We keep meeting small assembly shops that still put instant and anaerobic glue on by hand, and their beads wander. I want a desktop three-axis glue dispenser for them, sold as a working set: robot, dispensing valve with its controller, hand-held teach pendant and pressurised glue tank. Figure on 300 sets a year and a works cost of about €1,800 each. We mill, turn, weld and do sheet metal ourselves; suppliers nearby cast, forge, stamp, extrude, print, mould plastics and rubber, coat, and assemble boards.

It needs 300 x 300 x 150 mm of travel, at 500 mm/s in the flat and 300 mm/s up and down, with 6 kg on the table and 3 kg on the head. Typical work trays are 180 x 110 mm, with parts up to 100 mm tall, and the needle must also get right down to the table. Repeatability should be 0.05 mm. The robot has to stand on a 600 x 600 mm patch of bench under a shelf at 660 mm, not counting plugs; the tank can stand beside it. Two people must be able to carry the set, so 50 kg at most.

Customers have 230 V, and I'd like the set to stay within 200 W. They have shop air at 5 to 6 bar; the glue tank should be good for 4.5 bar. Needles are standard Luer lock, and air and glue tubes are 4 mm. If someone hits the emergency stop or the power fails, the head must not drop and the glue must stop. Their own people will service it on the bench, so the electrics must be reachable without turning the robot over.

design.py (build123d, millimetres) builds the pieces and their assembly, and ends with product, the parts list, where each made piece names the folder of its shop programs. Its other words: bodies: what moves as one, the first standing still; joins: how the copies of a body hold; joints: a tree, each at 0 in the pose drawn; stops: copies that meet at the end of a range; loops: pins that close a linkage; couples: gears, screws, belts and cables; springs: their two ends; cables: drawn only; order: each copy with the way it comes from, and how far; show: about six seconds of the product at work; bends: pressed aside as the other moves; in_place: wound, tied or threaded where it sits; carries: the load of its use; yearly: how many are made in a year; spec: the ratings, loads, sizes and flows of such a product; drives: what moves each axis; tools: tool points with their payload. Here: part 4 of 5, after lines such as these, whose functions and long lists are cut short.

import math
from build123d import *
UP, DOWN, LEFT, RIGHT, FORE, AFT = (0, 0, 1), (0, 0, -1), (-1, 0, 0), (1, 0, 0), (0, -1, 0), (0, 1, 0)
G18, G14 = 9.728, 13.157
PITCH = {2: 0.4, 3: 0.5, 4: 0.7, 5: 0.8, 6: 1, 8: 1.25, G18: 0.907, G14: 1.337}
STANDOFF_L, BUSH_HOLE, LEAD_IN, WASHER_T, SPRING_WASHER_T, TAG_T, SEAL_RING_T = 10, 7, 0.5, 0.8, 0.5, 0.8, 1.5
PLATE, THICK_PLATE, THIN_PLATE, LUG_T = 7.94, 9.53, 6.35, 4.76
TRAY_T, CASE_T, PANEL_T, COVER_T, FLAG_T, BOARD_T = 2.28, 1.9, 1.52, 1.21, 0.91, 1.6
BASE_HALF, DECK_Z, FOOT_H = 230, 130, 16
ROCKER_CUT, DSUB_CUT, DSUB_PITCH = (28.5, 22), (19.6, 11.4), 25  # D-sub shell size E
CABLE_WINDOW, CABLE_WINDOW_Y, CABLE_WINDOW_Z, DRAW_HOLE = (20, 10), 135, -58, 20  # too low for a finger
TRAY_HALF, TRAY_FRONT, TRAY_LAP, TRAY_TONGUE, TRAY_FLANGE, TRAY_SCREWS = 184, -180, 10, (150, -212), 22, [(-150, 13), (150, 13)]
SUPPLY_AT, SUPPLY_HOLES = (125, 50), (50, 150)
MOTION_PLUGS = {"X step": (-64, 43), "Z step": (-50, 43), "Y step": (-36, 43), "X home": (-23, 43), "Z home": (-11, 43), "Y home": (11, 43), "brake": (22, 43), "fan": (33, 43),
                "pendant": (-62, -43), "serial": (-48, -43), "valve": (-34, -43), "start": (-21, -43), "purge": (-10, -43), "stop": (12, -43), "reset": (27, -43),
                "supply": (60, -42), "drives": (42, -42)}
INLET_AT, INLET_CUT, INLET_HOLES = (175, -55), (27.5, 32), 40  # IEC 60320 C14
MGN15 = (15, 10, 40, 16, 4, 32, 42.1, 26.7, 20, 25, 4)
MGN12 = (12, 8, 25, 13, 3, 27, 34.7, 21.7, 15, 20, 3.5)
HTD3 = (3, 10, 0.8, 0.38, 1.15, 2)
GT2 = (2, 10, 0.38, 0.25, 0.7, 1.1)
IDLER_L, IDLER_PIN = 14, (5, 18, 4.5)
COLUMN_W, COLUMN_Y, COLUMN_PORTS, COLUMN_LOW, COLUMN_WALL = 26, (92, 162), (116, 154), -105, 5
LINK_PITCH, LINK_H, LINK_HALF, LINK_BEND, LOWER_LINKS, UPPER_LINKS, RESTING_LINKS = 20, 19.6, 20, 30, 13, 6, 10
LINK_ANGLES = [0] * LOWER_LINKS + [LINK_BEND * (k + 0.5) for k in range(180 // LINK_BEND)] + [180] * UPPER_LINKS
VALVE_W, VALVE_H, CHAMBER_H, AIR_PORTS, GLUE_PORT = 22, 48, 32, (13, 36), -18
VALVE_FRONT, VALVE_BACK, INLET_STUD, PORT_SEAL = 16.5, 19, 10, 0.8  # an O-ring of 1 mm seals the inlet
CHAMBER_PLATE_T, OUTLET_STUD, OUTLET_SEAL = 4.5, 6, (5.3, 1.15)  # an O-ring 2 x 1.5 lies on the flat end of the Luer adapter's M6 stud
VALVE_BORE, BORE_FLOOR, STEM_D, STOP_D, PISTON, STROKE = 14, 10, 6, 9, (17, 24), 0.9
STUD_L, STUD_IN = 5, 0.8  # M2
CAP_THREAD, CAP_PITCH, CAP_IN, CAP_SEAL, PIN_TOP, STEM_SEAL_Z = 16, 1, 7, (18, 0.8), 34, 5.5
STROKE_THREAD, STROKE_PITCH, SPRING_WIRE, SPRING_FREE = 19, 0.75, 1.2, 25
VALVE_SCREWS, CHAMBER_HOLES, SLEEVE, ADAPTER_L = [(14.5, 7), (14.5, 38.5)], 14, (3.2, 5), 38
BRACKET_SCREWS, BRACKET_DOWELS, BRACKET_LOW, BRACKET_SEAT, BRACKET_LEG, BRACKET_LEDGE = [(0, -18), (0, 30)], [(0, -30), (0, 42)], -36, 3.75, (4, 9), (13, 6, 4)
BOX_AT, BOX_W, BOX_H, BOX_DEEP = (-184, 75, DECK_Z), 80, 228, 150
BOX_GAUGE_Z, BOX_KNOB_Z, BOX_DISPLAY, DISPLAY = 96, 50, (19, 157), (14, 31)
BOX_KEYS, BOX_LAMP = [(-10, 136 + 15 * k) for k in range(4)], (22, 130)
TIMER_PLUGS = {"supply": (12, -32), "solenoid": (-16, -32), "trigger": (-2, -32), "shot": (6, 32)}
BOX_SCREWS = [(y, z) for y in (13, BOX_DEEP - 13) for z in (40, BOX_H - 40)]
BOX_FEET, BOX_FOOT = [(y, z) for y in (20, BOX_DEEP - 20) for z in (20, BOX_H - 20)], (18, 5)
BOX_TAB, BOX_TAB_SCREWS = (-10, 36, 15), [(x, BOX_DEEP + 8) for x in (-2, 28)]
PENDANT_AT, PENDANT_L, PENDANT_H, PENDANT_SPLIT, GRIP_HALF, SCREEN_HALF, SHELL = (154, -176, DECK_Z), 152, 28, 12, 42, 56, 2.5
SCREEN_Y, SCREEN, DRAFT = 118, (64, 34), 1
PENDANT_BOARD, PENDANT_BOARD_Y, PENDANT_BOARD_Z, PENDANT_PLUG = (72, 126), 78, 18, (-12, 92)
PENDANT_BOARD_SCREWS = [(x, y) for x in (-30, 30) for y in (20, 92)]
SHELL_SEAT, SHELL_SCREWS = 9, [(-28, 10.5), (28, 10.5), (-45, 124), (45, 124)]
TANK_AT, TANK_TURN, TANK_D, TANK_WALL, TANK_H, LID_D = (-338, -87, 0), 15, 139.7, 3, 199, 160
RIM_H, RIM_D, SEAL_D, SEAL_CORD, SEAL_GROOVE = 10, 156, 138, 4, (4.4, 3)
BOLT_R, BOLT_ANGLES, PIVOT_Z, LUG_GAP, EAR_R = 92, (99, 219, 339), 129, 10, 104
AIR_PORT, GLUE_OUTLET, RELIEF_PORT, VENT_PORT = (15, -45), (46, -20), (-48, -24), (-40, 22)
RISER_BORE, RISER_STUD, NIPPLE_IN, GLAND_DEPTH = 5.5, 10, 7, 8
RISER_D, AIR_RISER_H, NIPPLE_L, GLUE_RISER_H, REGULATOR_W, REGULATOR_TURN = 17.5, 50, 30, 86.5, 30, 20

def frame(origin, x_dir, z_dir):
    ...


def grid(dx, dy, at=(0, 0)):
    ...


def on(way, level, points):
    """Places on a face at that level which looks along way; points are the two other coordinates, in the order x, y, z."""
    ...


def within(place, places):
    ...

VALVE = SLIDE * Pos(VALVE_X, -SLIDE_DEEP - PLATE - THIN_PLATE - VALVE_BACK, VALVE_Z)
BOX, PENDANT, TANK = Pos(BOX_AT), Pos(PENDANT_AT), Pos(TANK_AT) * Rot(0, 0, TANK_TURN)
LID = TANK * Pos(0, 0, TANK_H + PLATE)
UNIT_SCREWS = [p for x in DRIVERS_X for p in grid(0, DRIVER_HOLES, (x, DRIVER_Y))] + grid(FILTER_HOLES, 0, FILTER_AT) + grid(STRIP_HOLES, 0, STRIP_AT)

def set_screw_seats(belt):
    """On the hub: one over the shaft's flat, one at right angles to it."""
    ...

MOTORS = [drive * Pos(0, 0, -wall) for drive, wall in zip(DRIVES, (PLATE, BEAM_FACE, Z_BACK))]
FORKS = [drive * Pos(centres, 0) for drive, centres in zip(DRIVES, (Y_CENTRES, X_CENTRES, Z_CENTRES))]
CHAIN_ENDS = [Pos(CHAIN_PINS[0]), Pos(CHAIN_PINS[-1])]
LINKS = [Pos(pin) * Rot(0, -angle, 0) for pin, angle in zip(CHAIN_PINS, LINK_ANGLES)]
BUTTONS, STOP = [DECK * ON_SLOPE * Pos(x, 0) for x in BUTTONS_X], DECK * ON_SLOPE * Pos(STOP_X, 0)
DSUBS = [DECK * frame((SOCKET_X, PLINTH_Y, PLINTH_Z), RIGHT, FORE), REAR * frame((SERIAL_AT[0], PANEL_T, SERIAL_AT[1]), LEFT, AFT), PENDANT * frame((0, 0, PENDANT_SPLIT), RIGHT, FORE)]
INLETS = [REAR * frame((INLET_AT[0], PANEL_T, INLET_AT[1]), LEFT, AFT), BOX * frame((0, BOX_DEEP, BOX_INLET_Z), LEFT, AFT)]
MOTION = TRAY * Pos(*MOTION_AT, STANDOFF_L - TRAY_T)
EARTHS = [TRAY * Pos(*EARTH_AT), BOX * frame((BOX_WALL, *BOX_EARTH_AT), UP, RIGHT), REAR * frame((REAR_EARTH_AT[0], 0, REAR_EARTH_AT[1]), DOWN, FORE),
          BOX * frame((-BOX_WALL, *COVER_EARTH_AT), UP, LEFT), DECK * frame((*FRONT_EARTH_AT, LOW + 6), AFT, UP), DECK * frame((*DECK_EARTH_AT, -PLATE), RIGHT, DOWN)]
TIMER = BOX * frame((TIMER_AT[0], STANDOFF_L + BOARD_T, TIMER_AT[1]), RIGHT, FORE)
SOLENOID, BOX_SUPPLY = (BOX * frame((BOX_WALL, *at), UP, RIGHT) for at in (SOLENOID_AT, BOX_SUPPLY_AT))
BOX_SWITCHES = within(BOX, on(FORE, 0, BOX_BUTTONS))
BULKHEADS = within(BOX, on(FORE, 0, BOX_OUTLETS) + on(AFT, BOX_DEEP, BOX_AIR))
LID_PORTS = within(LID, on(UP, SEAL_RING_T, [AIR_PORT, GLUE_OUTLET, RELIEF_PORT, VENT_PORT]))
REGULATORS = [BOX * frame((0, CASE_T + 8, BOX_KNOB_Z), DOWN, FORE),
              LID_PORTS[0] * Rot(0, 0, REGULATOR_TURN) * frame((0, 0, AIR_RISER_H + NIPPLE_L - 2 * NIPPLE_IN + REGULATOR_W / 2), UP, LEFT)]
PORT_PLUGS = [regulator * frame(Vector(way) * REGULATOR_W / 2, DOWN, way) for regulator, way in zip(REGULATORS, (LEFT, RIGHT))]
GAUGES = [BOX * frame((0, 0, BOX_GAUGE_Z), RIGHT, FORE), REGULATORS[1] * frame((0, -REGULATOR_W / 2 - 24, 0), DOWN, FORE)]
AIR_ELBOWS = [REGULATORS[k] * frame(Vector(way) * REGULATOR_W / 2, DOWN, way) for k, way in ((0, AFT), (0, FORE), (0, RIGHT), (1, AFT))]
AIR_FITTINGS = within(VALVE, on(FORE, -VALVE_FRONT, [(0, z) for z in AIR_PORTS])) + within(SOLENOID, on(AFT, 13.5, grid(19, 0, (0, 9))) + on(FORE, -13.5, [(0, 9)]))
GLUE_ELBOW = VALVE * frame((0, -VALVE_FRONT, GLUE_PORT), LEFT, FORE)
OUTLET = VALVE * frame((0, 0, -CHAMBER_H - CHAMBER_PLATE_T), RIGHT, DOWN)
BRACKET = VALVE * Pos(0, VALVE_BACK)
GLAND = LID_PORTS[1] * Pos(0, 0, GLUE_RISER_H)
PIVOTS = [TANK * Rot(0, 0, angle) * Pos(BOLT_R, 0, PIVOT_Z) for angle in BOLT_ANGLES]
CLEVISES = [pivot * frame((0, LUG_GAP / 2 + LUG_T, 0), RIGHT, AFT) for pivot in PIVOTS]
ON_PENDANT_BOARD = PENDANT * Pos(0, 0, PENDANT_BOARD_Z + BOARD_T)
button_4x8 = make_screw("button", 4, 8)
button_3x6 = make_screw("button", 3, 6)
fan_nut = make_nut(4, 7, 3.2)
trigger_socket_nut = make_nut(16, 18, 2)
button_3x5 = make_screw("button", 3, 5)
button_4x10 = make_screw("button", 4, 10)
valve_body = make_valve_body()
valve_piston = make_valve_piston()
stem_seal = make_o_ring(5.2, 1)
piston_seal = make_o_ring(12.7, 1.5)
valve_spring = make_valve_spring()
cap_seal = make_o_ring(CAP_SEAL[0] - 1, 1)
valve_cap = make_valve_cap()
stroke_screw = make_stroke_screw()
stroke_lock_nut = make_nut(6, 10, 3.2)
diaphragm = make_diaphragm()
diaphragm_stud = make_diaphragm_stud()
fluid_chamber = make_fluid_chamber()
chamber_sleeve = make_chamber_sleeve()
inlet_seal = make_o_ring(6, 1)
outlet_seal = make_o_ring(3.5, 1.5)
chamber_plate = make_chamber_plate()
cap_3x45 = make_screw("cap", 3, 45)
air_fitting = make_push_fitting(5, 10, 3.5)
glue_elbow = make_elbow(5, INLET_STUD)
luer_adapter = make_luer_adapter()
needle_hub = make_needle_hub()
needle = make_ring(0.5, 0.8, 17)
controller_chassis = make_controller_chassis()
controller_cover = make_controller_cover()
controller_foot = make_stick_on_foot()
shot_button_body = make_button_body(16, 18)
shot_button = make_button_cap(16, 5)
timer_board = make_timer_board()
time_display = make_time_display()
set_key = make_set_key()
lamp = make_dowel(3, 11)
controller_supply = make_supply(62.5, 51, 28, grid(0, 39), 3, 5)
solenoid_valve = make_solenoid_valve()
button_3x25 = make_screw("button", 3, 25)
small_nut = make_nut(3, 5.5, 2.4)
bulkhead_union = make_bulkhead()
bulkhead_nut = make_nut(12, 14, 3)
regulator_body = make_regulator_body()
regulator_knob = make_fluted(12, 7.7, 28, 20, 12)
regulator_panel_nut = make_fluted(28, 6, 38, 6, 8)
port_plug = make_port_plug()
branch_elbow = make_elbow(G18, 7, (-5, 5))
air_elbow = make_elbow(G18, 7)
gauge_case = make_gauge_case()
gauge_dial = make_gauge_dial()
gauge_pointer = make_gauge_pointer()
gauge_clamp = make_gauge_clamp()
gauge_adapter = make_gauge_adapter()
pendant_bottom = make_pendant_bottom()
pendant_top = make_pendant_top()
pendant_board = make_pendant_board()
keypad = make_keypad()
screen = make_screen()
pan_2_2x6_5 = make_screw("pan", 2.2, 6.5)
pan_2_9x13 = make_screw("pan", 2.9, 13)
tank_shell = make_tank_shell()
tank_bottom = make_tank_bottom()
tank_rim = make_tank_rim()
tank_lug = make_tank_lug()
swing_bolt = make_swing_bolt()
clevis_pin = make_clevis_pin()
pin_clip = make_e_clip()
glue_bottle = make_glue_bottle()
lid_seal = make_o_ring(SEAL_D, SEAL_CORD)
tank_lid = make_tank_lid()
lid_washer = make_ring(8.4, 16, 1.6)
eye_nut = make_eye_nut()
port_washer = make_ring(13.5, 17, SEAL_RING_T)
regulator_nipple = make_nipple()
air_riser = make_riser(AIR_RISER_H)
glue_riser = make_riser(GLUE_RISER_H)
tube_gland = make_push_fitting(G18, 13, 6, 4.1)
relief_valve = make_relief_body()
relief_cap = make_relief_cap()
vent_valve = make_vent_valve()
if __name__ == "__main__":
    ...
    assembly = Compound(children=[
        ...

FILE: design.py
        *[place * button_4x10 for place in within(BRACKET, on(FORE, THIN_PLATE - BRACKET_SEAT, BRACKET_SCREWS))],  # Bracket screw
        *[place * button_4x10 for place in within(VALVE, on(RIGHT, VALVE_W / 2 + BRACKET_LEG[0], VALVE_SCREWS))],  # Valve screw
        VALVE * valve_body,  # Valve body-1
        VALVE * valve_piston,  # Valve piston-1
        VALVE * Pos(0, 0, STEM_SEAL_Z) * stem_seal,  # Stem seal-1
        VALVE * Pos(0, 0, sum(PISTON) / 2) * piston_seal,  # Piston seal-1
        VALVE * Pos(0, 0, PISTON[1]) * valve_spring,  # Valve spring-1
        VALVE * Pos(0, 0, VALVE_H - CAP_SEAL[1] / 2) * cap_seal,  # Cap seal-1
        VALVE * Pos(0, 0, VALVE_H) * valve_cap,  # Valve cap-1
        VALVE * Pos(0, 0, PIN_TOP + STROKE) * stroke_screw,  # Stroke screw-1
        VALVE * Pos(0, 0, VALVE_H + 1.5) * stroke_lock_nut,  # Stroke lock nut-1
        VALVE * diaphragm,  # Diaphragm-1
        VALVE * diaphragm_stud,  # Diaphragm stud-1
        VALVE * fluid_chamber,  # Fluid chamber-1
        *[place * chamber_sleeve for place in within(VALVE, on(UP, 0, grid(CHAMBER_HOLES, CHAMBER_HOLES)))],  # Chamber sleeve
        GLUE_ELBOW * Pos(0, 0, -PORT_SEAL / 2) * inlet_seal,  # Inlet seal-1
        OUTLET * Pos(0, 0, -OUTLET_STUD - OUTLET_SEAL[1] / 2) * outlet_seal,  # Outlet seal-1
        VALVE * Pos(0, 0, -CHAMBER_H) * chamber_plate,  # Chamber plate-1
        *[place * cap_3x45 for place in within(OUTLET, on(UP, 0, grid(CHAMBER_HOLES, CHAMBER_HOLES)))],  # Chamber screw
        *[place * air_fitting for place in AIR_FITTINGS],  # Air fitting
        GLUE_ELBOW * glue_elbow,  # Glue elbow-1
        OUTLET * luer_adapter,  # Luer adapter-1
        OUTLET * Pos(0, 0, ADAPTER_L) * needle_hub,  # Needle hub-1
        OUTLET * Pos(0, 0, ADAPTER_L + 6) * needle,  # Needle-1
        BOX * controller_chassis,  # Controller chassis-1
        BOX * controller_cover,  # Controller cover-1
        *[place * button_3x6 for place in within(BOX, on(RIGHT, BOX_W / 2, BOX_SCREWS))],  # Controller screw
        *[place * controller_foot for place in within(BOX, on(LEFT, -BOX_W / 2, BOX_FEET))],  # Controller foot

        *[place * button_4x8 for place in within(BOX, on(UP, CASE_T, BOX_TAB_SCREWS))],  # Controller deck screw
        BOX_SWITCHES[0] * shot_button_body,  # Shot button body-1
        BOX_SWITCHES[0] * shot_button,  # Shot button-1
        BOX_SWITCHES[0] * Pos(0, 0, -CASE_T - 2) * trigger_socket_nut,  # Shot button nut-1
        BOX_SWITCHES[1] * shot_button_body,  # Power button body-1
        BOX_SWITCHES[1] * shot_button,  # Power button-1
        BOX_SWITCHES[1] * Pos(0, 0, -CASE_T - 2) * trigger_socket_nut,  # Power button nut-1
        TIMER * timer_board,  # Timer board-1
        *[place * time_display for place in within(BOX, on(FORE, STANDOFF_L, [BOX_DISPLAY]))],  # Time display
        *[place * set_key for place in within(BOX, on(FORE, STANDOFF_L, BOX_KEYS))],  # Set key
        *[place * lamp for place in within(BOX, on(FORE, STANDOFF_L, [BOX_LAMP]))],  # Lamp
        BOX_SUPPLY * controller_supply,  # Controller supply-1
        *[place * button_3x5 for place in within(BOX_SUPPLY, on(DOWN, -CASE_T, grid(0, 39)))],  # Controller supply screw
        *[earth * frame((0, 0, -t), RIGHT, DOWN) * button_4x8 for earth, t in zip(EARTHS, (TRAY_T, CASE_T, PANEL_T, CASE_T))],  # Earth stud
        *[earth * Pos(0, 0, TAG_T + SPRING_WASHER_T) * fan_nut for earth in EARTHS[:4]],  # Earth nut
        SOLENOID * solenoid_valve,  # Solenoid valve-1
        *[place * button_3x25 for place in within(SOLENOID, on(DOWN, -CASE_T, grid(16, 0, (0, -9))))],  # Solenoid screw
        *[place * small_nut for place in within(SOLENOID, on(UP, 18, grid(16, 0, (0, -9)))) + [DSUBS[2] * p * Rot(0, 0, 90) for p in on(DOWN, -SHELL - 0.03, grid(DSUB_PITCH, 0))]],  # Small nut
        *[socket * p * Rot(0, 0, 90) * small_nut for socket, t, holes in ((INLETS[0], PANEL_T, INLET_HOLES), (DSUBS[1], PANEL_T, DSUB_PITCH), (INLETS[1], CASE_T, INLET_HOLES)) for p in on(DOWN, -t, grid(holes, 0))],  # Panel nut
        *[place * bulkhead_union for place in BULKHEADS],  # Bulkhead union
        *[union * Pos(0, 0, -CASE_T - 3) * bulkhead_nut for union in BULKHEADS],  # Bulkhead nut
        *[place * regulator_body for place in REGULATORS],  # Regulator body
        *[regulator * Pos(0, 0, 16.3) * regulator_knob for regulator in REGULATORS],  # Regulator knob
        REGULATORS[0] * Pos(0, 0, 8 + CASE_T) * regulator_panel_nut,  # Regulator panel nut-1
        REGULATORS[1] * Pos(0, 0, 10) * regulator_panel_nut,  # Regulator ring-1
        *[place * port_plug for place in PORT_PLUGS],  # Port plug
        AIR_ELBOWS[0] * branch_elbow,  # Branch elbow-1
        *[place * air_elbow for place in AIR_ELBOWS[1:]],  # Air elbow
        *[place * gauge_case for place in GAUGES],  # Gauge case
        *[place * gauge_dial for place in GAUGES],  # Gauge dial
        *[gauge * Rot(0, 0, angle) * gauge_pointer for gauge, angle in zip(GAUGES, (130, 210))],  # Gauge pointer
        GAUGES[0] * gauge_clamp,  # Gauge clamp-1
        GAUGES[0] * Pos(0, 0, -25) * gauge_adapter,  # Gauge adapter-1
        PENDANT * pendant_bottom,  # Pendant bottom-1
        PENDANT * pendant_top,  # Pendant top-1
        PENDANT * Pos(0, 0, PENDANT_BOARD_Z) * pendant_board,  # Pendant board-1
        ON_PENDANT_BOARD * keypad,  # Keypad-1
        ON_PENDANT_BOARD * Pos(0, SCREEN_Y) * screen,  # Screen-1
        *[place * pan_2_2x6_5 for place in within(PENDANT, on(DOWN, PENDANT_BOARD_Z, PENDANT_BOARD_SCREWS))],  # Pendant board screw
        *[place * pan_2_9x13 for place in within(PENDANT, on(DOWN, PENDANT_SPLIT - 3, SHELL_SCREWS))],  # Shell screw
        TANK * tank_shell,  # Tank shell-1
        TANK * Pos(0, 0, 4) * tank_bottom,  # Tank bottom-1
        TANK * Pos(0, 0, TANK_H) * tank_rim,  # Tank rim-1
        *[pivot * Pos(0, s * (LUG_GAP + LUG_T) / 2) * tank_lug for pivot in PIVOTS for s in (-1, 1)],  # Tank lug
        *[place * swing_bolt for place in PIVOTS],  # Swing bolt
        *[place * clevis_pin for place in CLEVISES],  # Clevis pin
        *[pin * Pos(0, 0, -LUG_GAP - 2 * LUG_T - 1.02) * pin_clip for pin in CLEVISES],  # Pin clip
        TANK * Pos(0, 0, 4 + LUG_T) * glue_bottle,  # Glue bottle-1
        TANK * Pos(0, 0, TANK_H - SEAL_GROOVE[1] / 2) * lid_seal,  # Lid seal-1
        LID * tank_lid,  # Tank lid-1
        *[pivot * Pos(0, 0, TANK_H + PLATE - PIVOT_Z) * lid_washer for pivot in PIVOTS],  # Lid washer
        *[pivot * Pos(0, 0, TANK_H + PLATE + 1.6 - PIVOT_Z) * Rot(0, 0, turn) * eye_nut for pivot, turn in zip(PIVOTS, (0, -30, 25))],  # Eye nut
        *[port * Pos(0, 0, -SEAL_RING_T) * port_washer for port in LID_PORTS],  # Port washer
        LID_PORTS[0] * Pos(0, 0, AIR_RISER_H - NIPPLE_IN) * regulator_nipple,  # Regulator nipple-1
        LID_PORTS[0] * air_riser,  # Air riser-1
        LID_PORTS[1] * glue_riser,  # Glue riser-1
        GLAND * tube_gland,  # Tube gland-1
        LID_PORTS[2] * relief_valve,  # Relief valve-1
        LID_PORTS[2] * relief_cap,  # Relief cap-1
        LID_PORTS[3] * vent_valve,  # Vent valve-1
    ])


# Words of the product's description

MILLED, PROFILE, SHEET, STAINLESS, SATIN = "aluminium 6061-T6", "aluminium 6063-T6", "aluminium 5052-H32", "stainless steel 304", "#e2e2e4 anodised aluminium"
CHAIN = "drag chain 15 x 30, R38, 25 links with end brackets"
STEPPER_23 = "hybrid stepper motor 57HS56, NEMA 23, 2.8 A, 1.2 N m, D shaft 8 x 25, with socket"
BRAKE_STEPPER = "hybrid stepper motor 57HS51, NEMA 23, 2.8 A, 1 N m, D shaft 8 x 25, with socket and spring-applied brake 0.5 N m, 24 V"
IDLER, Z_IDLER = (f"toothed idler pulley {belt}, 20 teeth, 10 mm belt, on two ball bearings, bore 5" for belt in ("HTD 3M", "GT2"))
MAINS_FILTER = "mains filter 250 V 3 A, chassis mount"
Y_GUIDE = "profile rail and carriage miniature 15, standard, 398 long, 4.61 kN"
X_GUIDE = "profile rail and carriage miniature 12, standard, 390 long, 2.84 kN"
Z_GUIDE = "profile rail and carriage miniature 15, standard, 250 long, 4.61 kN"
AXIAL_FAN, GX16 = "axial fan 60 x 60 x 15, 24 V 2 W, 28 m3/h", "round panel socket GX16-4, rear mount, 125 V, 5 A"
PUSH_BUTTON, ROCKER_SWITCH = "stainless push button switch 19 mm, flat head, momentary, 5 A", "rocker switch KCD4, red, lit, 2-pole, 16 A, 250 V"
EMERGENCY_STOP = "emergency stop button 22 mm, low 30 mm head, twist release, 2 NC, 10 A"
SHOT_BUTTON, POWER_BUTTON = "panel push button 16 mm, momentary, green, 3 A", "panel push button switch 16 mm, latching, red, 3 A, 250 V"
REGULATOR, GAUGE = "miniature air regulator G1/8, 0 to 7 bar, locking knob", "back-entry pressure gauge 40, 0 to 10 bar, G1/8 coated with sealant, with bezel"
BULKHEAD, RELIEF_VALVE, NEEDLE = "push-in bulkhead union M12 x 1, 4 mm tube, 10 bar", "safety relief valve G1/4, 4.5 bar", "dispensing needle 21 G, Luer lock"


def made(folder, material, finish, **more):
    return {"folder": folder, "material": material, "finish": finish, **more}


def standard(name, finish="stainless steel"):
    return {"bought": name, "finish": finish}


def bought(name, material, finish, grams, threads=None, **more):
    return {"bought": name, "material": material, "finish": finish, "grams": grams, **({"threads": threads} if threads else {}), **more}


def spot(place, x=0, y=0, z=0):
    return [round(v, 3) for v in (place * Pos(x, y, z)).position]


def heading(place, way=UP):
    return [round(v, 5) for v in (place * Pos(way)).position - place.position]


def male(d, z0, z1, pitch=None):
    return [{"male": True, "d": d, "pitch": pitch or PITCH[d], "from": [0, 0, z0], "to": [0, 0, z1]}]


def bore(d, z0, z1, pitch=None):
    return [{**male(d, z0, z1, pitch)[0], "male": False}]


def female(d, places, depth, male=False):
    return [{"male": male, "d": d, "pitch": PITCH[d], "from": spot(p), "to": spot(p, z=-depth)} for p in places]


def block_threads(size):
    return female(3, on(UP, 0, grid(size[8], size[9])), size[10])


def copies(name, first, last):
    return [f"{name}-{k}" for k in range(first, last + 1)]


def put(way, travel, *names):
    return {"put": list(names), "from": list(way), "travel": travel}


def group(name, first, *steps):
    return {"group": name, "steps": [{"put": first}, *steps]}


def joint(name, kind, parent, child, place, way=UP, span=None, **more):
    return {"name": name, "type": kind, "on": parent, "moves": child, "at": spot(place), "axis": heading(place, way), **({"range": span} if span else {}), **more}


def bends(body, d, *corners):
    """A cable's points along straight runs, with bends of 3.2 diameters' radius."""
    corners = [Vector(*c) for c in corners]
    ways = [(b - a).normalized() for a, b in zip(corners, corners[1:])]
    points = [(corners[0], ways[0])]
    for before, corner, after, into, out in zip(corners, corners[1:], corners[2:], ways, ways[1:]):
        back = min(3.2 * d * math.tan(math.radians(into.get_angle(out)) / 2), (corner - points[-1][0]).length, (after - corner).length)
        points += [(corner - into * back, into), (corner + out * back, out)]
    points.append((corners[-1], ways[-1]))
    return [[body, [round(v, 1) for v in p], [round(v, 3) for v in way]] for k, (p, way) in enumerate(points) if not k or (p - points[k - 1][0]).length > 0.5]


def cable(d, colour, through):
    return {"d": d, "finish": colour, "through": through}


def lead(d, colour, *corners, body="frame"):
    return cable(d, f"{colour} plastic", bends(body, d, *corners))


def leave(place, at, way, length):
    """A terminal, and the first corner of its lead."""
    return [spot(place, *at), spot(place, *(Vector(*at) + Vector(way) * length))]


def reach(place, at, way, length):
    return leave(place, at, way, length)[::-1]


def to_board(plug, rise, pin=0):
    return reach(MOTION * Pos(*MOTION_PLUGS[plug]), (pin, 0, BOARD_T + 1), UP, rise)


def to_timer(plug, rise, pin=0):
    return reach(TIMER * Pos(*TIMER_PLUGS[plug]), (pin, 0, -1), DOWN, rise)


def up_column(lane, x, top, rise=0):
    """From x in the base, through the window and up the left column."""
    y, z, column = CABLE_WINDOW_Y + lane, DECK_Z + CABLE_WINDOW_Z + rise, -BASE_HALF - COLUMN_W / 2 + rise
    return [(x, y, z), (column, y, z), (column, y, top)]


def drawer_loop(x, high=80, low=50):
    """Slack in a lead from the front wall; it unrolls as the drawer comes out."""
    return [(x, -180, high), (x, 10, high), (x, 10, low), (x, -175, low)]


def drawer_fold(x):
    """Slack in a lead from the inlet."""
    return [(x, 10, 78), (x, 10, 96), (x, 190, 96), (x, 190, 114), (x, -150, 114)]


def supply_screw(k):
    """From the left: three plus, three minus, earth, neutral, live."""
    return (k - 4) * 101 / 9, -99.5, 20.5


def box_screw(k):
    """From below: plus, minus, earth, neutral, live."""
    return (k - 2) * 37 / 5, -23.25, 20


def in_chain(y):
    return [[LINK_BODIES[k], spot(link, LINK_PITCH / 2, y), heading(link, RIGHT)] for k, link in enumerate(LINKS)]


def chain_cable(d, y, fixed, moving):
    """From the base through column, beam and chain into the motor hood."""
    start = bends("frame", d, *fixed, spot(CHAIN_ENDS[0], -22, y, -45), spot(CHAIN_ENDS[0], -22, y), spot(CHAIN_ENDS[0], 0, y))
    return cable(d, "grey plastic", start + in_chain(y) + bends("head", d, spot(CHAIN_ENDS[1], 0, y), spot(CHAIN_ENDS[1], -22, y), *moving))


def air_tube(outlet, fitting, x, drop):
    """Bowed forward, so that it reaches the head at its far right and top."""
    return cable(4, TUBE, [["frame", spot(outlet, z=8), FORE], ["frame", spot(BOX, x, -50, 90), [0.1, -0.55, 0.83]],
                           ["slide", spot(fitting, -26, -drop, 150), [0.85, 0, 0.53]], ["slide", spot(fitting, z=16), AFT]])


def to_earth(k, length):
    return reach(EARTHS[k], (16, 0, 2.2), RIGHT, length)


def head_at(links):
    """The head's place when the chain's bend has rolled on by so many links, with the links' angles; the others close the loop."""
    turn = {f"link {k + 1}": (LINK_TURNS[k - links] - LINK_TURNS[k]) for k in MOVING_LINKS[:-2] if k != LOWER_LINKS + 4}
    return {"x": 2 * LINK_PITCH * links, **turn}


TUBE = "#e9e9e6 plastic"
MOVING_LINKS = range(RESTING_LINKS, len(LINKS))
LINK_BODIES = ["frame"] * RESTING_LINKS + [f"link {k + 1}" for k in MOVING_LINKS]
LINK_TURNS = [b - a for a, b in zip([0, *LINK_ANGLES], LINK_ANGLES)]
AXES = [("y", "frame", "Pulley-1", "Toothed jaw-1", "Y belt-1", HTD3), ("x", "frame", "Pulley-2", "Toothed jaw-2", "X belt-1", HTD3), ("z", "head", "Z pulley-1", "Z toothed jaw-1", "Z belt-1", GT2)]
IDLERS = [("Idler-1", "Idler sleeve-1"), ("Idler-2", "Idler sleeve-2"), ("Z idler-1", "Z idler sleeve-1")]
OUT_OF_SLOPE, INTO_SLOPE = heading(STOP), heading(STOP, DOWN)


def belt_steps(k):
    """On the bench: the idler goes into its fork, the belt round it, and the jaws are screwed together over the belt's ends."""
    (_, _, _, jaw, belt, _), fork, side = AXES[k - 1], FORKS[k - 1], heading(FORKS[k - 1], FORE)
    return group(f"belt {k}", [f"Idler fork-{k}"], put(heading(fork, LEFT), 30, *IDLERS[k - 1]), put(heading(fork), 35, f"Idler pin-{k}"), {"put": [belt], "in_place": "threaded"},
                 put(heading(fork), 30, jaw), put(side, 20, f"Plain jaw-{k}"), put(side, 20, *copies("Clamp screw", 4 * k - 3, 4 * k)))


def motor_steps(k, parts, pulley):
    motor = MOTORS[k - 1]
    return group(f"motor {k}", parts, put(heading(motor), 30, pulley), put(heading(motor, RIGHT), 40, f"Set screw-{2 * k - 1}"), put(heading(motor, AFT), 40, f"Set screw-{2 * k}"))


def earth_steps(k):
    """A tag under a spring washer, on a stud in sheet or on a screw in solid metal."""
    up, down = heading(EARTHS[k - 1]), heading(EARTHS[k - 1], DOWN)
    stack = [put(up, 12, f"Earth tag-{k}"), put(up, 12, f"Earth washer-{k}")]
    return [put(down, 12, f"Earth stud-{k}"), *stack, put(up, 12, f"Earth nut-{k}")] if k < 5 else [*stack, put(up, 12, f"Earth screw-{k - 4}")]


def clamp_steps(k):
    """A swing bolt on its pin between two lugs."""
    return [put(heading(PIVOTS[k - 1], RIGHT), 30, f"Swing bolt-{k}"), put(heading(CLEVISES[k - 1]), 30, f"Clevis pin-{k}"), put(UP, 20, f"Pin clip-{k}")]


product = {
    "name": "Desktop three-axis glue dispenser",
    "yearly": 300,
    "pieces": {
        "Drag chain link": bought(CHAIN, "PA6", "black plastic", 6),
        "Chain fixed end": bought(CHAIN, "PA6", "black plastic", 7),
        "Chain moving end": bought(CHAIN, "PA6", "black plastic", 7),
        "Chain screw": standard("ISO7380 M3x8"),
        "Front wall": made("front_wall", PROFILE, SATIN),
        "Left wall": made("left_wall", PROFILE, SATIN),
        "Right wall": made("right_wall", PROFILE, SATIN),
        "Window grommet": bought("oblong sleeved cable grommet for a 22 x 16 slot", "rubber", "black rubber", 2.3),
        "Left corner cap": made("left_corner_cap", MILLED, "aluminium"),
        "Right corner cap": made("right_corner_cap", MILLED, "aluminium"),
        "Corner screw": standard("ISO4762 M5x20"),
        "Front wall screw": standard("ISO7380 M4x16"),
        "Deck": made("deck", MILLED, "aluminium"),
        "Deck screw": standard("ISO4762 M4x8"),
        "Deck dowel": standard("ISO2338 4x10"),
        "Floor": made("floor", "steel DC01", "light grey paint"),
        "Floor screw": standard("ISO7380 M4x8"),
        "Tray": made("tray", "steel DC01", "light grey paint"),
        "Tray screw": standard("ISO7380 M4x8"),
        "Foot": bought("rubber foot with stud 40 x 16, M8 x 12, 50 kg", "rubber", "black rubber", 38, male(8, 0, -12)),
        "Foot nut": standard("ISO4032 M8"),
        "Power supply": bought("switching power supply LRS-200-24, 24 V 8.8 A, 200 W", "aluminium", "aluminium", 660, female(4, on(DOWN, 0, grid(*SUPPLY_HOLES)), 4)),
        "Supply screw": standard("ISO7380 M4x6"),
        "Stepper driver": bought("microstep driver DM542, 20 to 50 V, 4.2 A, with alarm output", "aluminium", "black paint", 280),
        "Mains filter": bought(MAINS_FILTER, "steel", "nickel", 86),
        "Filter terminals": bought(MAINS_FILTER, "PA6", "black plastic", 2),
        "Terminal strip": bought("barrier terminal strip, 6 ways bridged in threes, 15 A", "PA6", "black plastic", 35),
        "Unit screw": standard("ISO4762 M4x8"),
        "Tray nut": standard("CLINCH M4"),
        "Earth tag": bought("ring terminal M4, 2.5 mm2", "copper", "tin", 1),
        "Earth washer": standard("DIN137 M4"),
        "Earth screw": standard("ISO4762 M4x6"),
        "Standoff": standard("STANDOFF M3x10"),
        "Motion board": made("motion_board", "FR4", "green plastic"),
        "Board screw": standard("ISO7380 M3x6"),
        "Rear panel": made("rear_panel", "steel DC01", "light grey paint"),
        "Rear screw": standard("ISO7380 M5x10"),
        "Mains inlet": bought("IEC appliance inlet C14, 10 A, with fuse T 2.5 A, screwed, 4.8 mm tabs", "PA6", "black plastic", 18),
        "Inlet screw": standard("ISO10642 M3x8"),
        "Fan frame": bought(AXIAL_FAN, "PBT-GF30", "black plastic", 24),
        "Fan rotor": bought(AXIAL_FAN, "PBT-GF30", "dark grey plastic", 17),
        "Fan screw": standard("ISO7380 M4x20"),
        "Fan nut": standard("ISO4032 M4"),
        "Trigger socket": bought(GX16, "zinc", "nickel", 12, male(16, 0, 11.5, 1)),
        "Trigger socket nut": bought(GX16, "brass", "nickel", 1.4, bore(16, 0, 2, 1)),
        "Trigger plug": bought("GX aviation cable plug, 16 mm, 4 pins, 125 V, 5 A", "zinc", "nickel", 18, bore(16, 6, 11.5, 1)),
        "Data socket": bought("D-sub socket, 9 pins, solder cups, 3 A", "steel", "nickel", 7),
        "Jack screw": bought("D-sub jack post M3", "brass", "nickel", 1, male(3, 0, -7) + bore(3, 5, 1)),
        "Pendant plug": bought("D-sub cable plug, 9 pins, moulded hood with thumb screws", "PVC", "#e8701c plastic", 25, female(3, on(UP, 6, grid(DSUB_PITCH, 0)), 3, male=True)),
        "Button body": bought(PUSH_BUTTON, "stainless steel 304", "stainless steel", 22, male(19, 0, -16, 1)),
        "Button": bought(PUSH_BUTTON, "stainless steel 304", "stainless steel", 4),
        "Button nut": bought(PUSH_BUTTON, "brass", "nickel", 4, bore(19, 0, 3, 1)),
        "Stop body": bought(EMERGENCY_STOP, "PA6", "#f2cf0e plastic", 14, male(22, 0, -13, 1.5)),
        "Stop head": bought(EMERGENCY_STOP, "PA6", "#d41c24 plastic", 9),
        "Stop nut": bought(EMERGENCY_STOP, "PA6", "grey plastic", 4, bore(22, 0, 6, 1.5)),
        "Stop contacts": bought(EMERGENCY_STOP, "PA6", "grey plastic", 28),
        "Rocker housing": bought(ROCKER_SWITCH, "PA6", "black plastic", 11),
        "Rocker": bought(ROCKER_SWITCH, "PC", "#c01420 plastic", 4),
        "Motor caps": bought(STEPPER_23, "aluminium", "aluminium", 106),
        "Motor stator": bought(STEPPER_23, "laminated steel", "black paint", 400),
        "Motor rotor": bought(STEPPER_23, "steel", "ground steel", 194),
        "Motor screw": standard("ISO4762 M4x12"),
        "Washer": standard("ISO7089 M4"),
        "Z motor caps": bought(BRAKE_STEPPER, "aluminium", "aluminium", 106),
        "Z motor stator": bought(BRAKE_STEPPER, "laminated steel", "black paint", 345),
        "Z motor rotor": bought(BRAKE_STEPPER, "steel", "ground steel", 190),
        "Z brake": bought(BRAKE_STEPPER, "steel", "zinc steel", 220),
        "Z motor screw": standard("ISO4762 M4x12"),
        "Motor plug": bought("keyed crimp plug XH, 4 pins, 3 A", "PA6", "white plastic", 1),
        "Lead coupling": bought("keyed latching wire-to-wire plug and socket SM, 3 pins, 3 A", "PA6", "black plastic", 1.5),
        "Pulley": bought("timing pulley HTD 3M, 20 teeth, 10 mm belt, bore 8", "aluminium", "aluminium", 11, female(3, set_screw_seats(HTD3), 4.5)),
        "Z pulley": bought("timing pulley GT2, 20 teeth, 10 mm belt, bore 8", "aluminium", "aluminium", 6, female(3, set_screw_seats(GT2), 4.5)),
        "Set screw": standard("ISO4026 M3x4", "black steel"),
        "Y belt": bought("timing belt round-tooth 3 mm, 10 wide, steel cord, open length of 804", "rubber", "black rubber", 20, flexible=True),
        "X belt": bought("timing belt round-tooth 3 mm, 10 wide, steel cord, open length of 882", "rubber", "black rubber", 22, flexible=True),
        "Z belt": bought("timing belt round-tooth 2 mm, 10 wide, open length of 468", "rubber", "black rubber", 6, flexible=True),
        "Idler fork": made("idler_fork", MILLED, SATIN),
        "Idler": bought(IDLER, "aluminium", "aluminium", 10),
        "Z idler": bought(Z_IDLER, "aluminium", "aluminium", 4),
        "Idler sleeve": bought(IDLER, "bearing steel", "ground steel", 2),
        "Z idler sleeve": bought(Z_IDLER, "bearing steel", "ground steel", 2),
        "Idler pin": bought("shoulder screw 5 f9 x 18, M4", "stainless steel 304", "stainless steel", 5, male(4, 0, -IDLER_PIN[2])),
        "Tension screw": standard("ISO4762 M3x12"),
        "X tension screw": standard("ISO4762 M3x20"),
        "Tension lock screw": standard("ISO4026 M3x10", "black steel"),
        "Cable bush": bought("push-in cable grommet bush for a 7 mm hole", "PA6", "black plastic", 0.2),
        "Plain jaw": made("plain_jaw", STAINLESS, "stainless steel"),
        "Toothed jaw": made("toothed_jaw", MILLED, SATIN),
        "Clamp screw": standard("ISO4762 M3x10"),
        "Z toothed jaw": made("z_toothed_jaw", MILLED, SATIN),
        "Jaw screw": standard("ISO10642 M3x12"),
        "Home sensor": bought("slotted optical sensor, 5 mm slot, 5 to 24 V, NPN", "PBT-GF30", "black plastic", 4),
        "Sensor screw": standard("ISO7380 M3x8"),
        "Home flag": made("home_flag", STAINLESS, "stainless steel"),
        "Flag screw": standard("ISO7380 M3x6"),
        "Bumper": bought("rubber bumper with stud 12 x 12, M4 x 6, 90 Shore A", "rubber", "black rubber", 2.4, male(4, 0, -6)),
        "Y rail": bought(Y_GUIDE, "bearing steel", "ground steel", 422),
        "Y block": bought(Y_GUIDE, "bearing steel", "ground steel", 59, block_threads(MGN15)),
        "Y rail screw": standard("ISO4762 M3x12"),
        "Y front block": made("y_front_block", MILLED, SATIN),
        "Y rear block": made("y_rear_block", MILLED, SATIN),
        "Y end screw": standard("ISO4762 M4x16"),
        "Saddle": made("saddle", PROFILE, SATIN),
        "Saddle screw": standard("ISO4762 M3x12"),
        "Table cheek": made("table_cheek", MILLED, SATIN),
        "Cheek screw": standard("ISO7380 M4x16"),
        "Y cover": made("y_cover", STAINLESS, "stainless steel"),
        "Y cover screw": standard("ISO7380 M3x8"),
        "Table": made("table", MILLED, SATIN),
        "Table screw": standard("ISO4762 M5x12"),
        "Left column": made("left_column", PROFILE, SATIN),
        "Right column": made("right_column", PROFILE, SATIN),
        "Column bolt": standard("ISO7380 M6x35"),
        "Column dowel": standard("ISO2338 4x10"),
        "Column plug": bought("snap-in blanking plug for a 20 mm hole", "PA6", "light grey plastic", 0.7),
        "Beam dowel": standard("ISO2338 4x10"),
        "Beam": made("beam", PROFILE, SATIN),
        "Beam grommet": bought("oblong cable grommet for a 22 x 16 slot in a 4 mm wall", "rubber", "black rubber", 0.8),
        "Beam bush": bought("push-in cable grommet bush with tie tongue, for an 18 mm hole in a 4 mm wall", "PA6", "black plastic", 0.7),
        "Cable tie": bought("cable tie 3.6 x 100", "PA6", "black plastic", 0.3, flexible=True),
        "Beam bolt": standard("ISO4762 M6x16"),
        "X rail": bought(X_GUIDE, "bearing steel", "ground steel", 254),
        "X block": bought(X_GUIDE, "bearing steel", "ground steel", 34, block_threads(MGN12)),
        "X rail screw": standard("ISO4762 M3x10"),
        "X left block": made("x_left_block", MILLED, SATIN),
        "X right block": made("x_right_block", MILLED, SATIN),
        "X end screw": standard("ISO4762 M4x30"),
        "Beam cover": made("beam_cover", PROFILE, SATIN),
        "Beam cover screw": standard("ISO7380 M3x12"),
        "Left end plate": made("left_end_plate", SHEET, "aluminium"),
        "Right end plate": made("right_end_plate", SHEET, "aluminium"),
        "End plate screw": standard("ISO7380 M3x8"),
        "End top screw": standard("ISO7380 M3x6"),
        "Motor hatch": made("motor_hatch", SHEET, SATIN),
        "Hatch screw": standard("ISO7380 M3x6"),
        "X carriage": made("x_carriage", PROFILE, SATIN),
        "Carriage screw": standard("ISO4762 M3x12"),
        "Housing dowel": standard("ISO2338 4x10"),
        "Z housing": made("z_housing", PROFILE, SATIN),
        "Housing screw": standard("ISO4762 M4x14"),
        "Z rail": bought(Z_GUIDE, "bearing steel", "ground steel", 265),
        "Z block": bought(Z_GUIDE, "bearing steel", "ground steel", 59, block_threads(MGN15)),
        "Z rail screw": standard("ISO4762 M3x12"),
        "Z bottom cap": made("z_bottom_cap", MILLED, "aluminium"),
        "Z top cap": made("z_top_cap", MILLED, "aluminium"),
        "Z cap screw": standard("ISO7380 M3x16"),
        "Z slide": made("z_slide", PROFILE, SATIN),
        "Slide screw": standard("ISO4762 M3x12"),
        "Z cover": made("z_cover", PROFILE, SATIN),
        "Z cover screw": standard("ISO7380 M3x8"),
        "Tool plate": made("tool_plate", MILLED, SATIN),
        "Tool plate screw": standard("ISO4762 M4x10"),
        "Motor hood": made("motor_hood", SHEET, SATIN),
        "Hood screw": standard("ISO7380 M3x5"),
        "Hood bush": bought("push-in cable grommet bush with tie tongue, for an 18 mm hole in sheet", "PA6", "black plastic", 0.5),
        "Clinch nut": standard("CLINCH M3"),
        "Valve bracket": made("valve_bracket", MILLED, SATIN),
        "Bracket dowel": standard("ISO2338 4x10"),
        "Bracket screw": standard("ISO7380 M4x10"),
        "Valve screw": standard("ISO7380 M4x10"),
        "Valve body": made("valve_body", MILLED, "#eda230 anodised aluminium", threads=bore(CAP_THREAD, VALVE_H - CAP_SEAL[1], VALVE_H - CAP_IN - 1.5, CAP_PITCH)),
        "Valve piston": made("valve_piston", "stainless steel 303", "stainless steel"),
        "Stem seal": standard("ORING 4.2x1", "black rubber"),
        "Piston seal": standard("ORING 11.2x1.5", "black rubber"),
        "Valve spring": made("valve_spring", "spring steel", "steel"),
        "Cap seal": standard("ORING 16x1", "black rubber"),
        "Valve cap": made("valve_cap", MILLED, "#eda230 anodised aluminium", threads=male(CAP_THREAD, -2, -CAP_IN, CAP_PITCH) + bore(6, 1.5, -CAP_IN, STROKE_PITCH)),
        "Stroke screw": made("stroke_screw", "stainless steel 303", "stainless steel", threads=male(6, 0, STROKE_THREAD, STROKE_PITCH)),
        "Stroke lock nut": bought("sealing lock nut M6 x 0.75, with a polyamide ring", "stainless steel 304", "stainless steel", 1.4, bore(6, 0, 3.2, STROKE_PITCH)),
        "Diaphragm": made("diaphragm", "silicone", "white rubber", flexible=True),
        "Diaphragm stud": bought("miniature pan head screw M2 x 5, head 3 x 0.6, stainless", "stainless steel 304", "stainless steel", 0.15, male(2, 0, STUD_L - STUD_IN)),
        "Fluid chamber": made("fluid_chamber", "PTFE", "white plastic"),
        "Chamber sleeve": made("chamber_sleeve", STAINLESS, "stainless steel"),
        "Inlet seal": standard("ORING 5x1", "black rubber"),
        "Outlet seal": standard("ORING 2x1.5", "black rubber"),
        "Chamber plate": made("chamber_plate", STAINLESS, "stainless steel"),
        "Chamber screw": standard("ISO4762 M3x45"),
        "Air fitting": bought("push-in pneumatic fitting M5, 4 mm tube, straight, 10 bar", "brass", "nickel", 8, male(5, 0, -3.5)),
        "Glue elbow": bought("swivel elbow fitting M5, long thread, 4 mm tube, polypropylene, 7 bar", "PP", "#2456b8 plastic", 4, male(5, 0, -INLET_STUD)),
        "Luer adapter": bought("Luer lock adapter M6, PTFE lined", "stainless steel 304", "stainless steel", 16, male(6, 0, -OUTLET_STUD)),
        "Needle hub": bought(NEEDLE, "PP", "#3aa6b4 plastic", 0.4),
        "Needle": bought(NEEDLE, "stainless steel 304", "stainless steel", 0.04),
        "Controller chassis": made("controller_chassis", SHEET, "#ecebe8 paint"),
        "Controller cover": made("controller_cover", SHEET, "#c4c4c6 paint"),
        "Controller screw": standard("ISO7380 M3x6"),
        "Controller foot": bought("self-adhesive rubber foot 18 x 5", "rubber", "black rubber", 1.4),
        "Controller deck screw": standard("ISO7380 M4x8"),
        "Shot button body": bought(SHOT_BUTTON, "PA6", "#1f9a58 plastic", 8, male(16, 0, -16, 1)),
        "Shot button": bought(SHOT_BUTTON, "PC", "#1f9a58 plastic", 1),
        "Shot button nut": bought(SHOT_BUTTON, "brass", "nickel", 1.4, bore(16, 0, 2, 1)),
        "Power button body": bought(POWER_BUTTON, "PA6", "#9c1c34 plastic", 8, male(16, 0, -16, 1)),
        "Power button": bought(POWER_BUTTON, "PC", "#9c1c34 plastic", 1),
        "Power button nut": bought(POWER_BUTTON, "brass", "nickel", 1.4, bore(16, 0, 2, 1)),
        "Timer board": made("timer_board", "FR4", "green plastic"),
        "Time display": bought("LED display module, 4 digits, two-wire, 5 V", "PC", "black plastic", 5),
        "Set key": bought("tact switch 6 x 6 x 12", "PA6", "black plastic", 0.4),
        "Lamp": bought("red indicator diode 3 mm on a spacer, 20 mA", "acrylic", "#7a1418 plastic", 0.2),
        "Controller supply": bought("switching power supply RS-15-24, 24 V 0.625 A, 15 W", "aluminium", "aluminium", 130, female(3, on(DOWN, 0, grid(0, 39)), 4)),
        "Controller supply screw": standard("ISO7380 M3x5"),
        "Earth stud": standard("ISO7380 M4x8"),
        "Earth nut": standard("ISO4032 M4"),
        "Solenoid valve": bought("pneumatic solenoid valve 5/2, M5, 24 V DC, 3 W", "aluminium", "aluminium", 120, female(5, on(AFT, 13.5, grid(19, 0, (0, 9))) + on(FORE, -13.5, [(0, 9)]), 6)),
        "Solenoid screw": standard("ISO7380 M3x25"),
        "Small nut": standard("ISO4032 M3"),
        "Panel nut": standard("ISO4032 M3"),
        "Bulkhead union": bought(BULKHEAD, "brass", "nickel", 14, male(12, 0, -12, 1)),
        "Bulkhead nut": bought(BULKHEAD, "brass", "nickel", 1.4, bore(12, 0, 3, 1)),
        "Regulator body": bought(REGULATOR, "aluminium", "aluminium", 90, male(28, 8, 16, 1.5) + female(G18, [frame(Vector(way) * REGULATOR_W / 2, DOWN, way) for way in (FORE, AFT, RIGHT, LEFT)], 8.5)),
        "Regulator knob": bought(REGULATOR, "acetal (POM)", "black plastic", 10),
        "Regulator panel nut": bought(REGULATOR, "acetal (POM)", "black plastic", 4, bore(28, 0, 6, 1.5)),
        "Regulator ring": bought(REGULATOR, "acetal (POM)", "#d41c24 plastic", 4, bore(28, 0, 6, 1.5)),
        "Port plug": bought("hexagon socket pipe plug G1/8, coated with sealant", "brass", "nickel", 3.5, male(G18, 0, -7)),
        "Branch elbow": bought("push-in swivel Y elbow G1/8, two 4 mm tubes, 10 bar", "PBT-GF30", "black plastic", 13, male(G18, 0, -7)),
        "Air elbow": bought("push-in swivel elbow G1/8, 4 mm tube, 10 bar", "PBT-GF30", "black plastic", 10, male(G18, 0, -7)),
        "Gauge case": bought(GAUGE, "steel", "chrome", 70, male(G18, -24, -32)),
        "Gauge dial": bought(GAUGE, "aluminium", "white paint", 1.5),
        "Gauge pointer": bought(GAUGE, "aluminium", "black paint", 0.2),
        "Gauge clamp": bought("panel clamp for a 40 mm gauge", "steel", "zinc steel", 10),
        "Gauge adapter": bought("push-in female adapter G1/8, 4 mm tube, 10 bar", "brass", "nickel", 12, bore(G18, 0, -8.5)),
        "Pendant bottom": made("pendant_bottom", "ABS", "#e8701c plastic"),
        "Pendant top": made("pendant_top", "ABS", "#26262a plastic"),
        "Pendant board": made("pendant_board", "FR4", "green plastic"),
        "Keypad": made("keypad", "silicone", "#a9c6dc rubber"),
        "Screen": bought("graphic LCD module 128 x 64 dots, serial, 5 V", "glass", "#b9bec0 plastic", 25),
        "Pendant board screw": standard("TAPPING 2.2x6.5"),
        "Shell screw": standard("TAPPING 2.9x13"),
        "Tank shell": made("tank_shell", STAINLESS, "stainless steel"),
        "Tank bottom": made("tank_bottom", STAINLESS, "stainless steel"),
        "Tank rim": made("tank_rim", STAINLESS, "stainless steel"),
        "Tank lug": made("tank_lug", STAINLESS, "stainless steel"),
        "Swing bolt": bought("swing bolt DIN 444 M8 x 90, stainless", "stainless steel 304", "stainless steel", 45, male(8, 60, 90)),
        "Clevis pin": bought("grooved clevis pin 8 x 24, stainless", "stainless steel 304", "stainless steel", 12),
        "Pin clip": standard("DIN6799 6"),
        "Glue bottle": bought("wide-mouth glue bottle 1.8 l", "HDPE", "white plastic", 70, prop=True),
        "Lid seal": standard("ORING 134x4", "black rubber"),
        "Tank lid": made("tank_lid", STAINLESS, "stainless steel", threads=female(G14, on(UP, 0, [AIR_PORT, GLUE_OUTLET, RELIEF_PORT, VENT_PORT]), PLATE)),
        "Lid washer": standard("ISO7089 M8"),
        "Eye nut": bought("eye nut M8, stainless", "stainless steel 304", "stainless steel", 48, bore(8, 0, 14)),
        "Port washer": bought("soft copper sealing washer 13.5 x 17 x 1.5", "copper", "copper", 1.1),
        "Regulator nipple": bought("barrel pipe nipple R1/8 x 30, stainless, coated with sealant", "stainless steel 304", "stainless steel", 12, male(G18, 0, NIPPLE_IN + 1) + male(G18, NIPPLE_L - NIPPLE_IN - 1, NIPPLE_L)),
        "Air riser": made("air_riser", "brass C360", "brass", threads=male(G14, -3, -RISER_STUD)),
        "Glue riser": made("glue_riser", "brass C360", "brass", threads=male(G14, -3, -RISER_STUD)),
        "Tube gland": bought("bored-through tube gland G1/8, 4 mm tube, 10 bar", "stainless steel 304", "stainless steel", 12, male(G18, 0, -6)),
        "Relief valve": bought(RELIEF_VALVE, "brass", "nickel", 50, male(G14, 0, -8) + bore(8, 40, 33)),
        "Relief cap": bought(RELIEF_VALVE, "brass", "brass", 14, male(8, 40, 34)),
        "Vent valve": bought("hand vent valve G1/4, 10 bar", "brass", "black paint", 45, male(G14, 0, -8)),
    },
    "bodies": {
        "frame": ["Deck-1"],
        "table": ["Saddle-1", *copies("Y block", 1, 4), *copies("Saddle screw", 1, 16), *copies("Table cheek", 1, 2), *copies("Cheek screw", 1, 6), "Table-1", *copies("Table screw", 1, 4),
                  "Plain jaw-1", "Toothed jaw-1", *copies("Clamp screw", 1, 4), *copies("Jaw screw", 1, 2), "Home flag-1", *copies("Flag screw", 1, 2)],
        "head": ["X carriage-1", *copies("X block", 1, 4), *copies("Carriage screw", 1, 16), "Plain jaw-2", "Toothed jaw-2", *copies("Clamp screw", 5, 8), *copies("Jaw screw", 3, 4), "Home flag-2", *copies("Flag screw", 3, 4),
                 *copies("Housing dowel", 1, 2), "Z housing-1", *copies("Housing screw", 1, 4), "Z rail-1", *copies("Z rail screw", 1, 6), "Z bottom cap-1", "Z top cap-1", *copies("Z cap screw", 1, 6),
                 "Z cover-1", *copies("Z cover screw", 1, 4), "Motor hood-1", *copies("Hood screw", 1, 4), *copies("Clinch nut", 1, 2), "Chain moving end-1", *copies("Chain screw", 3, 4),
                 "Z motor caps-1", "Z motor stator-1", "Z brake-1", *copies("Z motor screw", 1, 4), *copies("Washer", 9, 12), "Motor plug-3", "Z belt-1", "Idler fork-3", "Idler pin-3", "Z idler sleeve-1",
                 *copies("Lead coupling", 2, 3), "Cable tie-2", *copies("Tension screw", 3, 4), "Tension lock screw-3", "Cable bush-3", "Hood bush-1", "Home sensor-3", *copies("Sensor screw", 5, 6), "Bumper-5", "Bumper-6"],
        "slide": ["Z slide-1", "Z block-1", "Z block-2", *copies("Slide screw", 1, 8), "Plain jaw-3", "Z toothed jaw-1", *copies("Clamp screw", 9, 12), *copies("Jaw screw", 5, 6), "Home flag-3", *copies("Flag screw", 5, 6),
                  "Tool plate-1", *copies("Tool plate screw", 1, 8), "Valve bracket-1", *copies("Bracket dowel", 1, 2), *copies("Bracket screw", 1, 2), *copies("Valve screw", 1, 2), "Valve body-1", "Valve spring-1", "Valve cap-1",
                  "Cap seal-1", "Fluid chamber-1", *copies("Chamber sleeve", 1, 4), "Inlet seal-1", "Outlet seal-1", "Chamber plate-1", *copies("Chamber screw", 1, 4), *copies("Air fitting", 1, 2), "Glue elbow-1", "Luer adapter-1", "Needle hub-1", "Needle-1"],
        "piston": ["Valve piston-1", "Stem seal-1", "Piston seal-1", "Diaphragm-1", "Diaphragm stud-1"],  # the diaphragm's rim stays clamped while its web bends
        "stroke screw": ["Stroke screw-1"],
        "lock nut": ["Stroke lock nut-1"],
        "y rotor": ["Motor rotor-1", "Pulley-1", *copies("Set screw", 1, 2)],
        "x rotor": ["Motor rotor-2", "Pulley-2", *copies("Set screw", 3, 4)],
        "z rotor": ["Z motor rotor-1", "Z pulley-1", *copies("Set screw", 5, 6)],
        **{f"{axis} idler": [wheel] for axis, (wheel, _) in zip("yxz", IDLERS)},
        **{LINK_BODIES[k]: [f"Drag chain link-{k + 1}"] for k in MOVING_LINKS},
        **{f"button {k}": [f"Button-{k}"] for k in (1, 2, 3)},
        "shot button": ["Shot button-1"],
        "power button": ["Power button-1"],
        **{f"knob {k}": [f"Regulator knob-{k}"] for k in (1, 2)},
        "stop head": ["Stop head-1"],
        "rocker": ["Rocker-1"],
        "fan": ["Fan rotor-1"],
        "lid": ["Tank lid-1", *copies("Port washer", 1, 4), "Air riser-1", "Regulator nipple-1", "Regulator body-2", "Regulator ring-1", "Port plug-2", "Air elbow-3",
                "Gauge case-2", "Gauge dial-2", "Gauge pointer-2", "Glue riser-1", "Tube gland-1", "Relief valve-1", "Relief cap-1", "Vent valve-1"],
        **{f"swing bolt {k}": [f"Swing bolt-{k}"] for k in (1, 2, 3)},
        **{f"eye nut {k}": [f"Eye nut-{k}", f"Lid washer-{k}"] for k in (1, 2, 3)},  # the washer lies loose on the bolt
    },

    "joins": [
        # Screws and nuts on the axes are set with thread-locker, which is not listed as a join
        *[[f"{name} dowel-{k}", piece, "press"] for name, piece in (("Housing", "X carriage-1"), ("Deck", "Deck-1"), ("Bracket", "Tool plate-1")) for k in (1, 2)],
        *[[f"Column dowel-{k}", "Left wall-1" if k < 3 else "Right wall-1", "press"] for k in range(1, 5)],
        ["Beam dowel-1", "Left column-1", "press"], ["Beam dowel-2", "Right column-1", "press"],
        ["Diaphragm-1", "Diaphragm stud-1", "overmould"],
        *[[f"Standoff-{k}", "Tray-1" if k < 7 else "Controller chassis-1", "press"] for k in range(1, 11)],  # self-clinching
        *[[f"Clinch nut-{k}", "Motor hood-1" if k < 3 else "Controller chassis-1", "press"] for k in range(1, 7)],  # self-clinching
        *[[nut, "Tray-1", "press"] for nut in copies("Tray nut", 1, len(UNIT_SCREWS + TRAY_SCREWS))],  # self-clinching
        *[[f"Cable bush-{k}", wall, "press"] for k, wall in enumerate(("Deck-1", "Beam-1", "Z housing-1"), 1)],  # bushes and grommets hold by ribs that are not drawn
        ["Window grommet-1", "Left wall-1", "press"], ["Beam grommet-1", "Beam-1", "press"], ["Beam bush-1", "Beam-1", "press"], ["Hood bush-1", "Motor hood-1", "press"],
        ["Column plug-1", "Left column-1", "snap"], ["Cable tie-1", "Beam bush-1", "tie"], ["Cable tie-2", "Hood bush-1", "tie"],
        *[[f"Motor plug-{k}", caps, "press"] for k, caps in enumerate(("Motor caps-1", "Motor caps-2", "Z motor caps-1"), 1)],  # friction lock
        *[[foot, "Controller chassis-1", "glue"] for foot in copies("Controller foot", 1, 4)],
        ["Rocker housing-1", "Front wall-1", "snap"],
        *[[f"Gauge {part}-{k}", f"Gauge dial-{k}", "press"] for k in (1, 2) for part in ("case", "pointer")],  # the pointer turns with the pressure
        ["Needle hub-1", "Luer adapter-1", "press"],  # Luer lock, on and off by half a turn
        *[[part, "Timer board-1", "solder"] for part in ("Time display-1", *copies("Set key", 1, 4), "Lamp-1")],
        ["Screen-1", "Pendant board-1", "solder"],
        *[[part, "Tank shell-1", "weld"] for part in ("Tank bottom-1", "Tank rim-1", *copies("Tank lug", 1, 6))],  # TIG
        ["Glue bottle-1", "Tank bottom-1", "rests"],
        ["Lid seal-1", "Tank rim-1", "rests"],
        ["Pendant bottom-1", "Deck-1", "rests"],
    ],
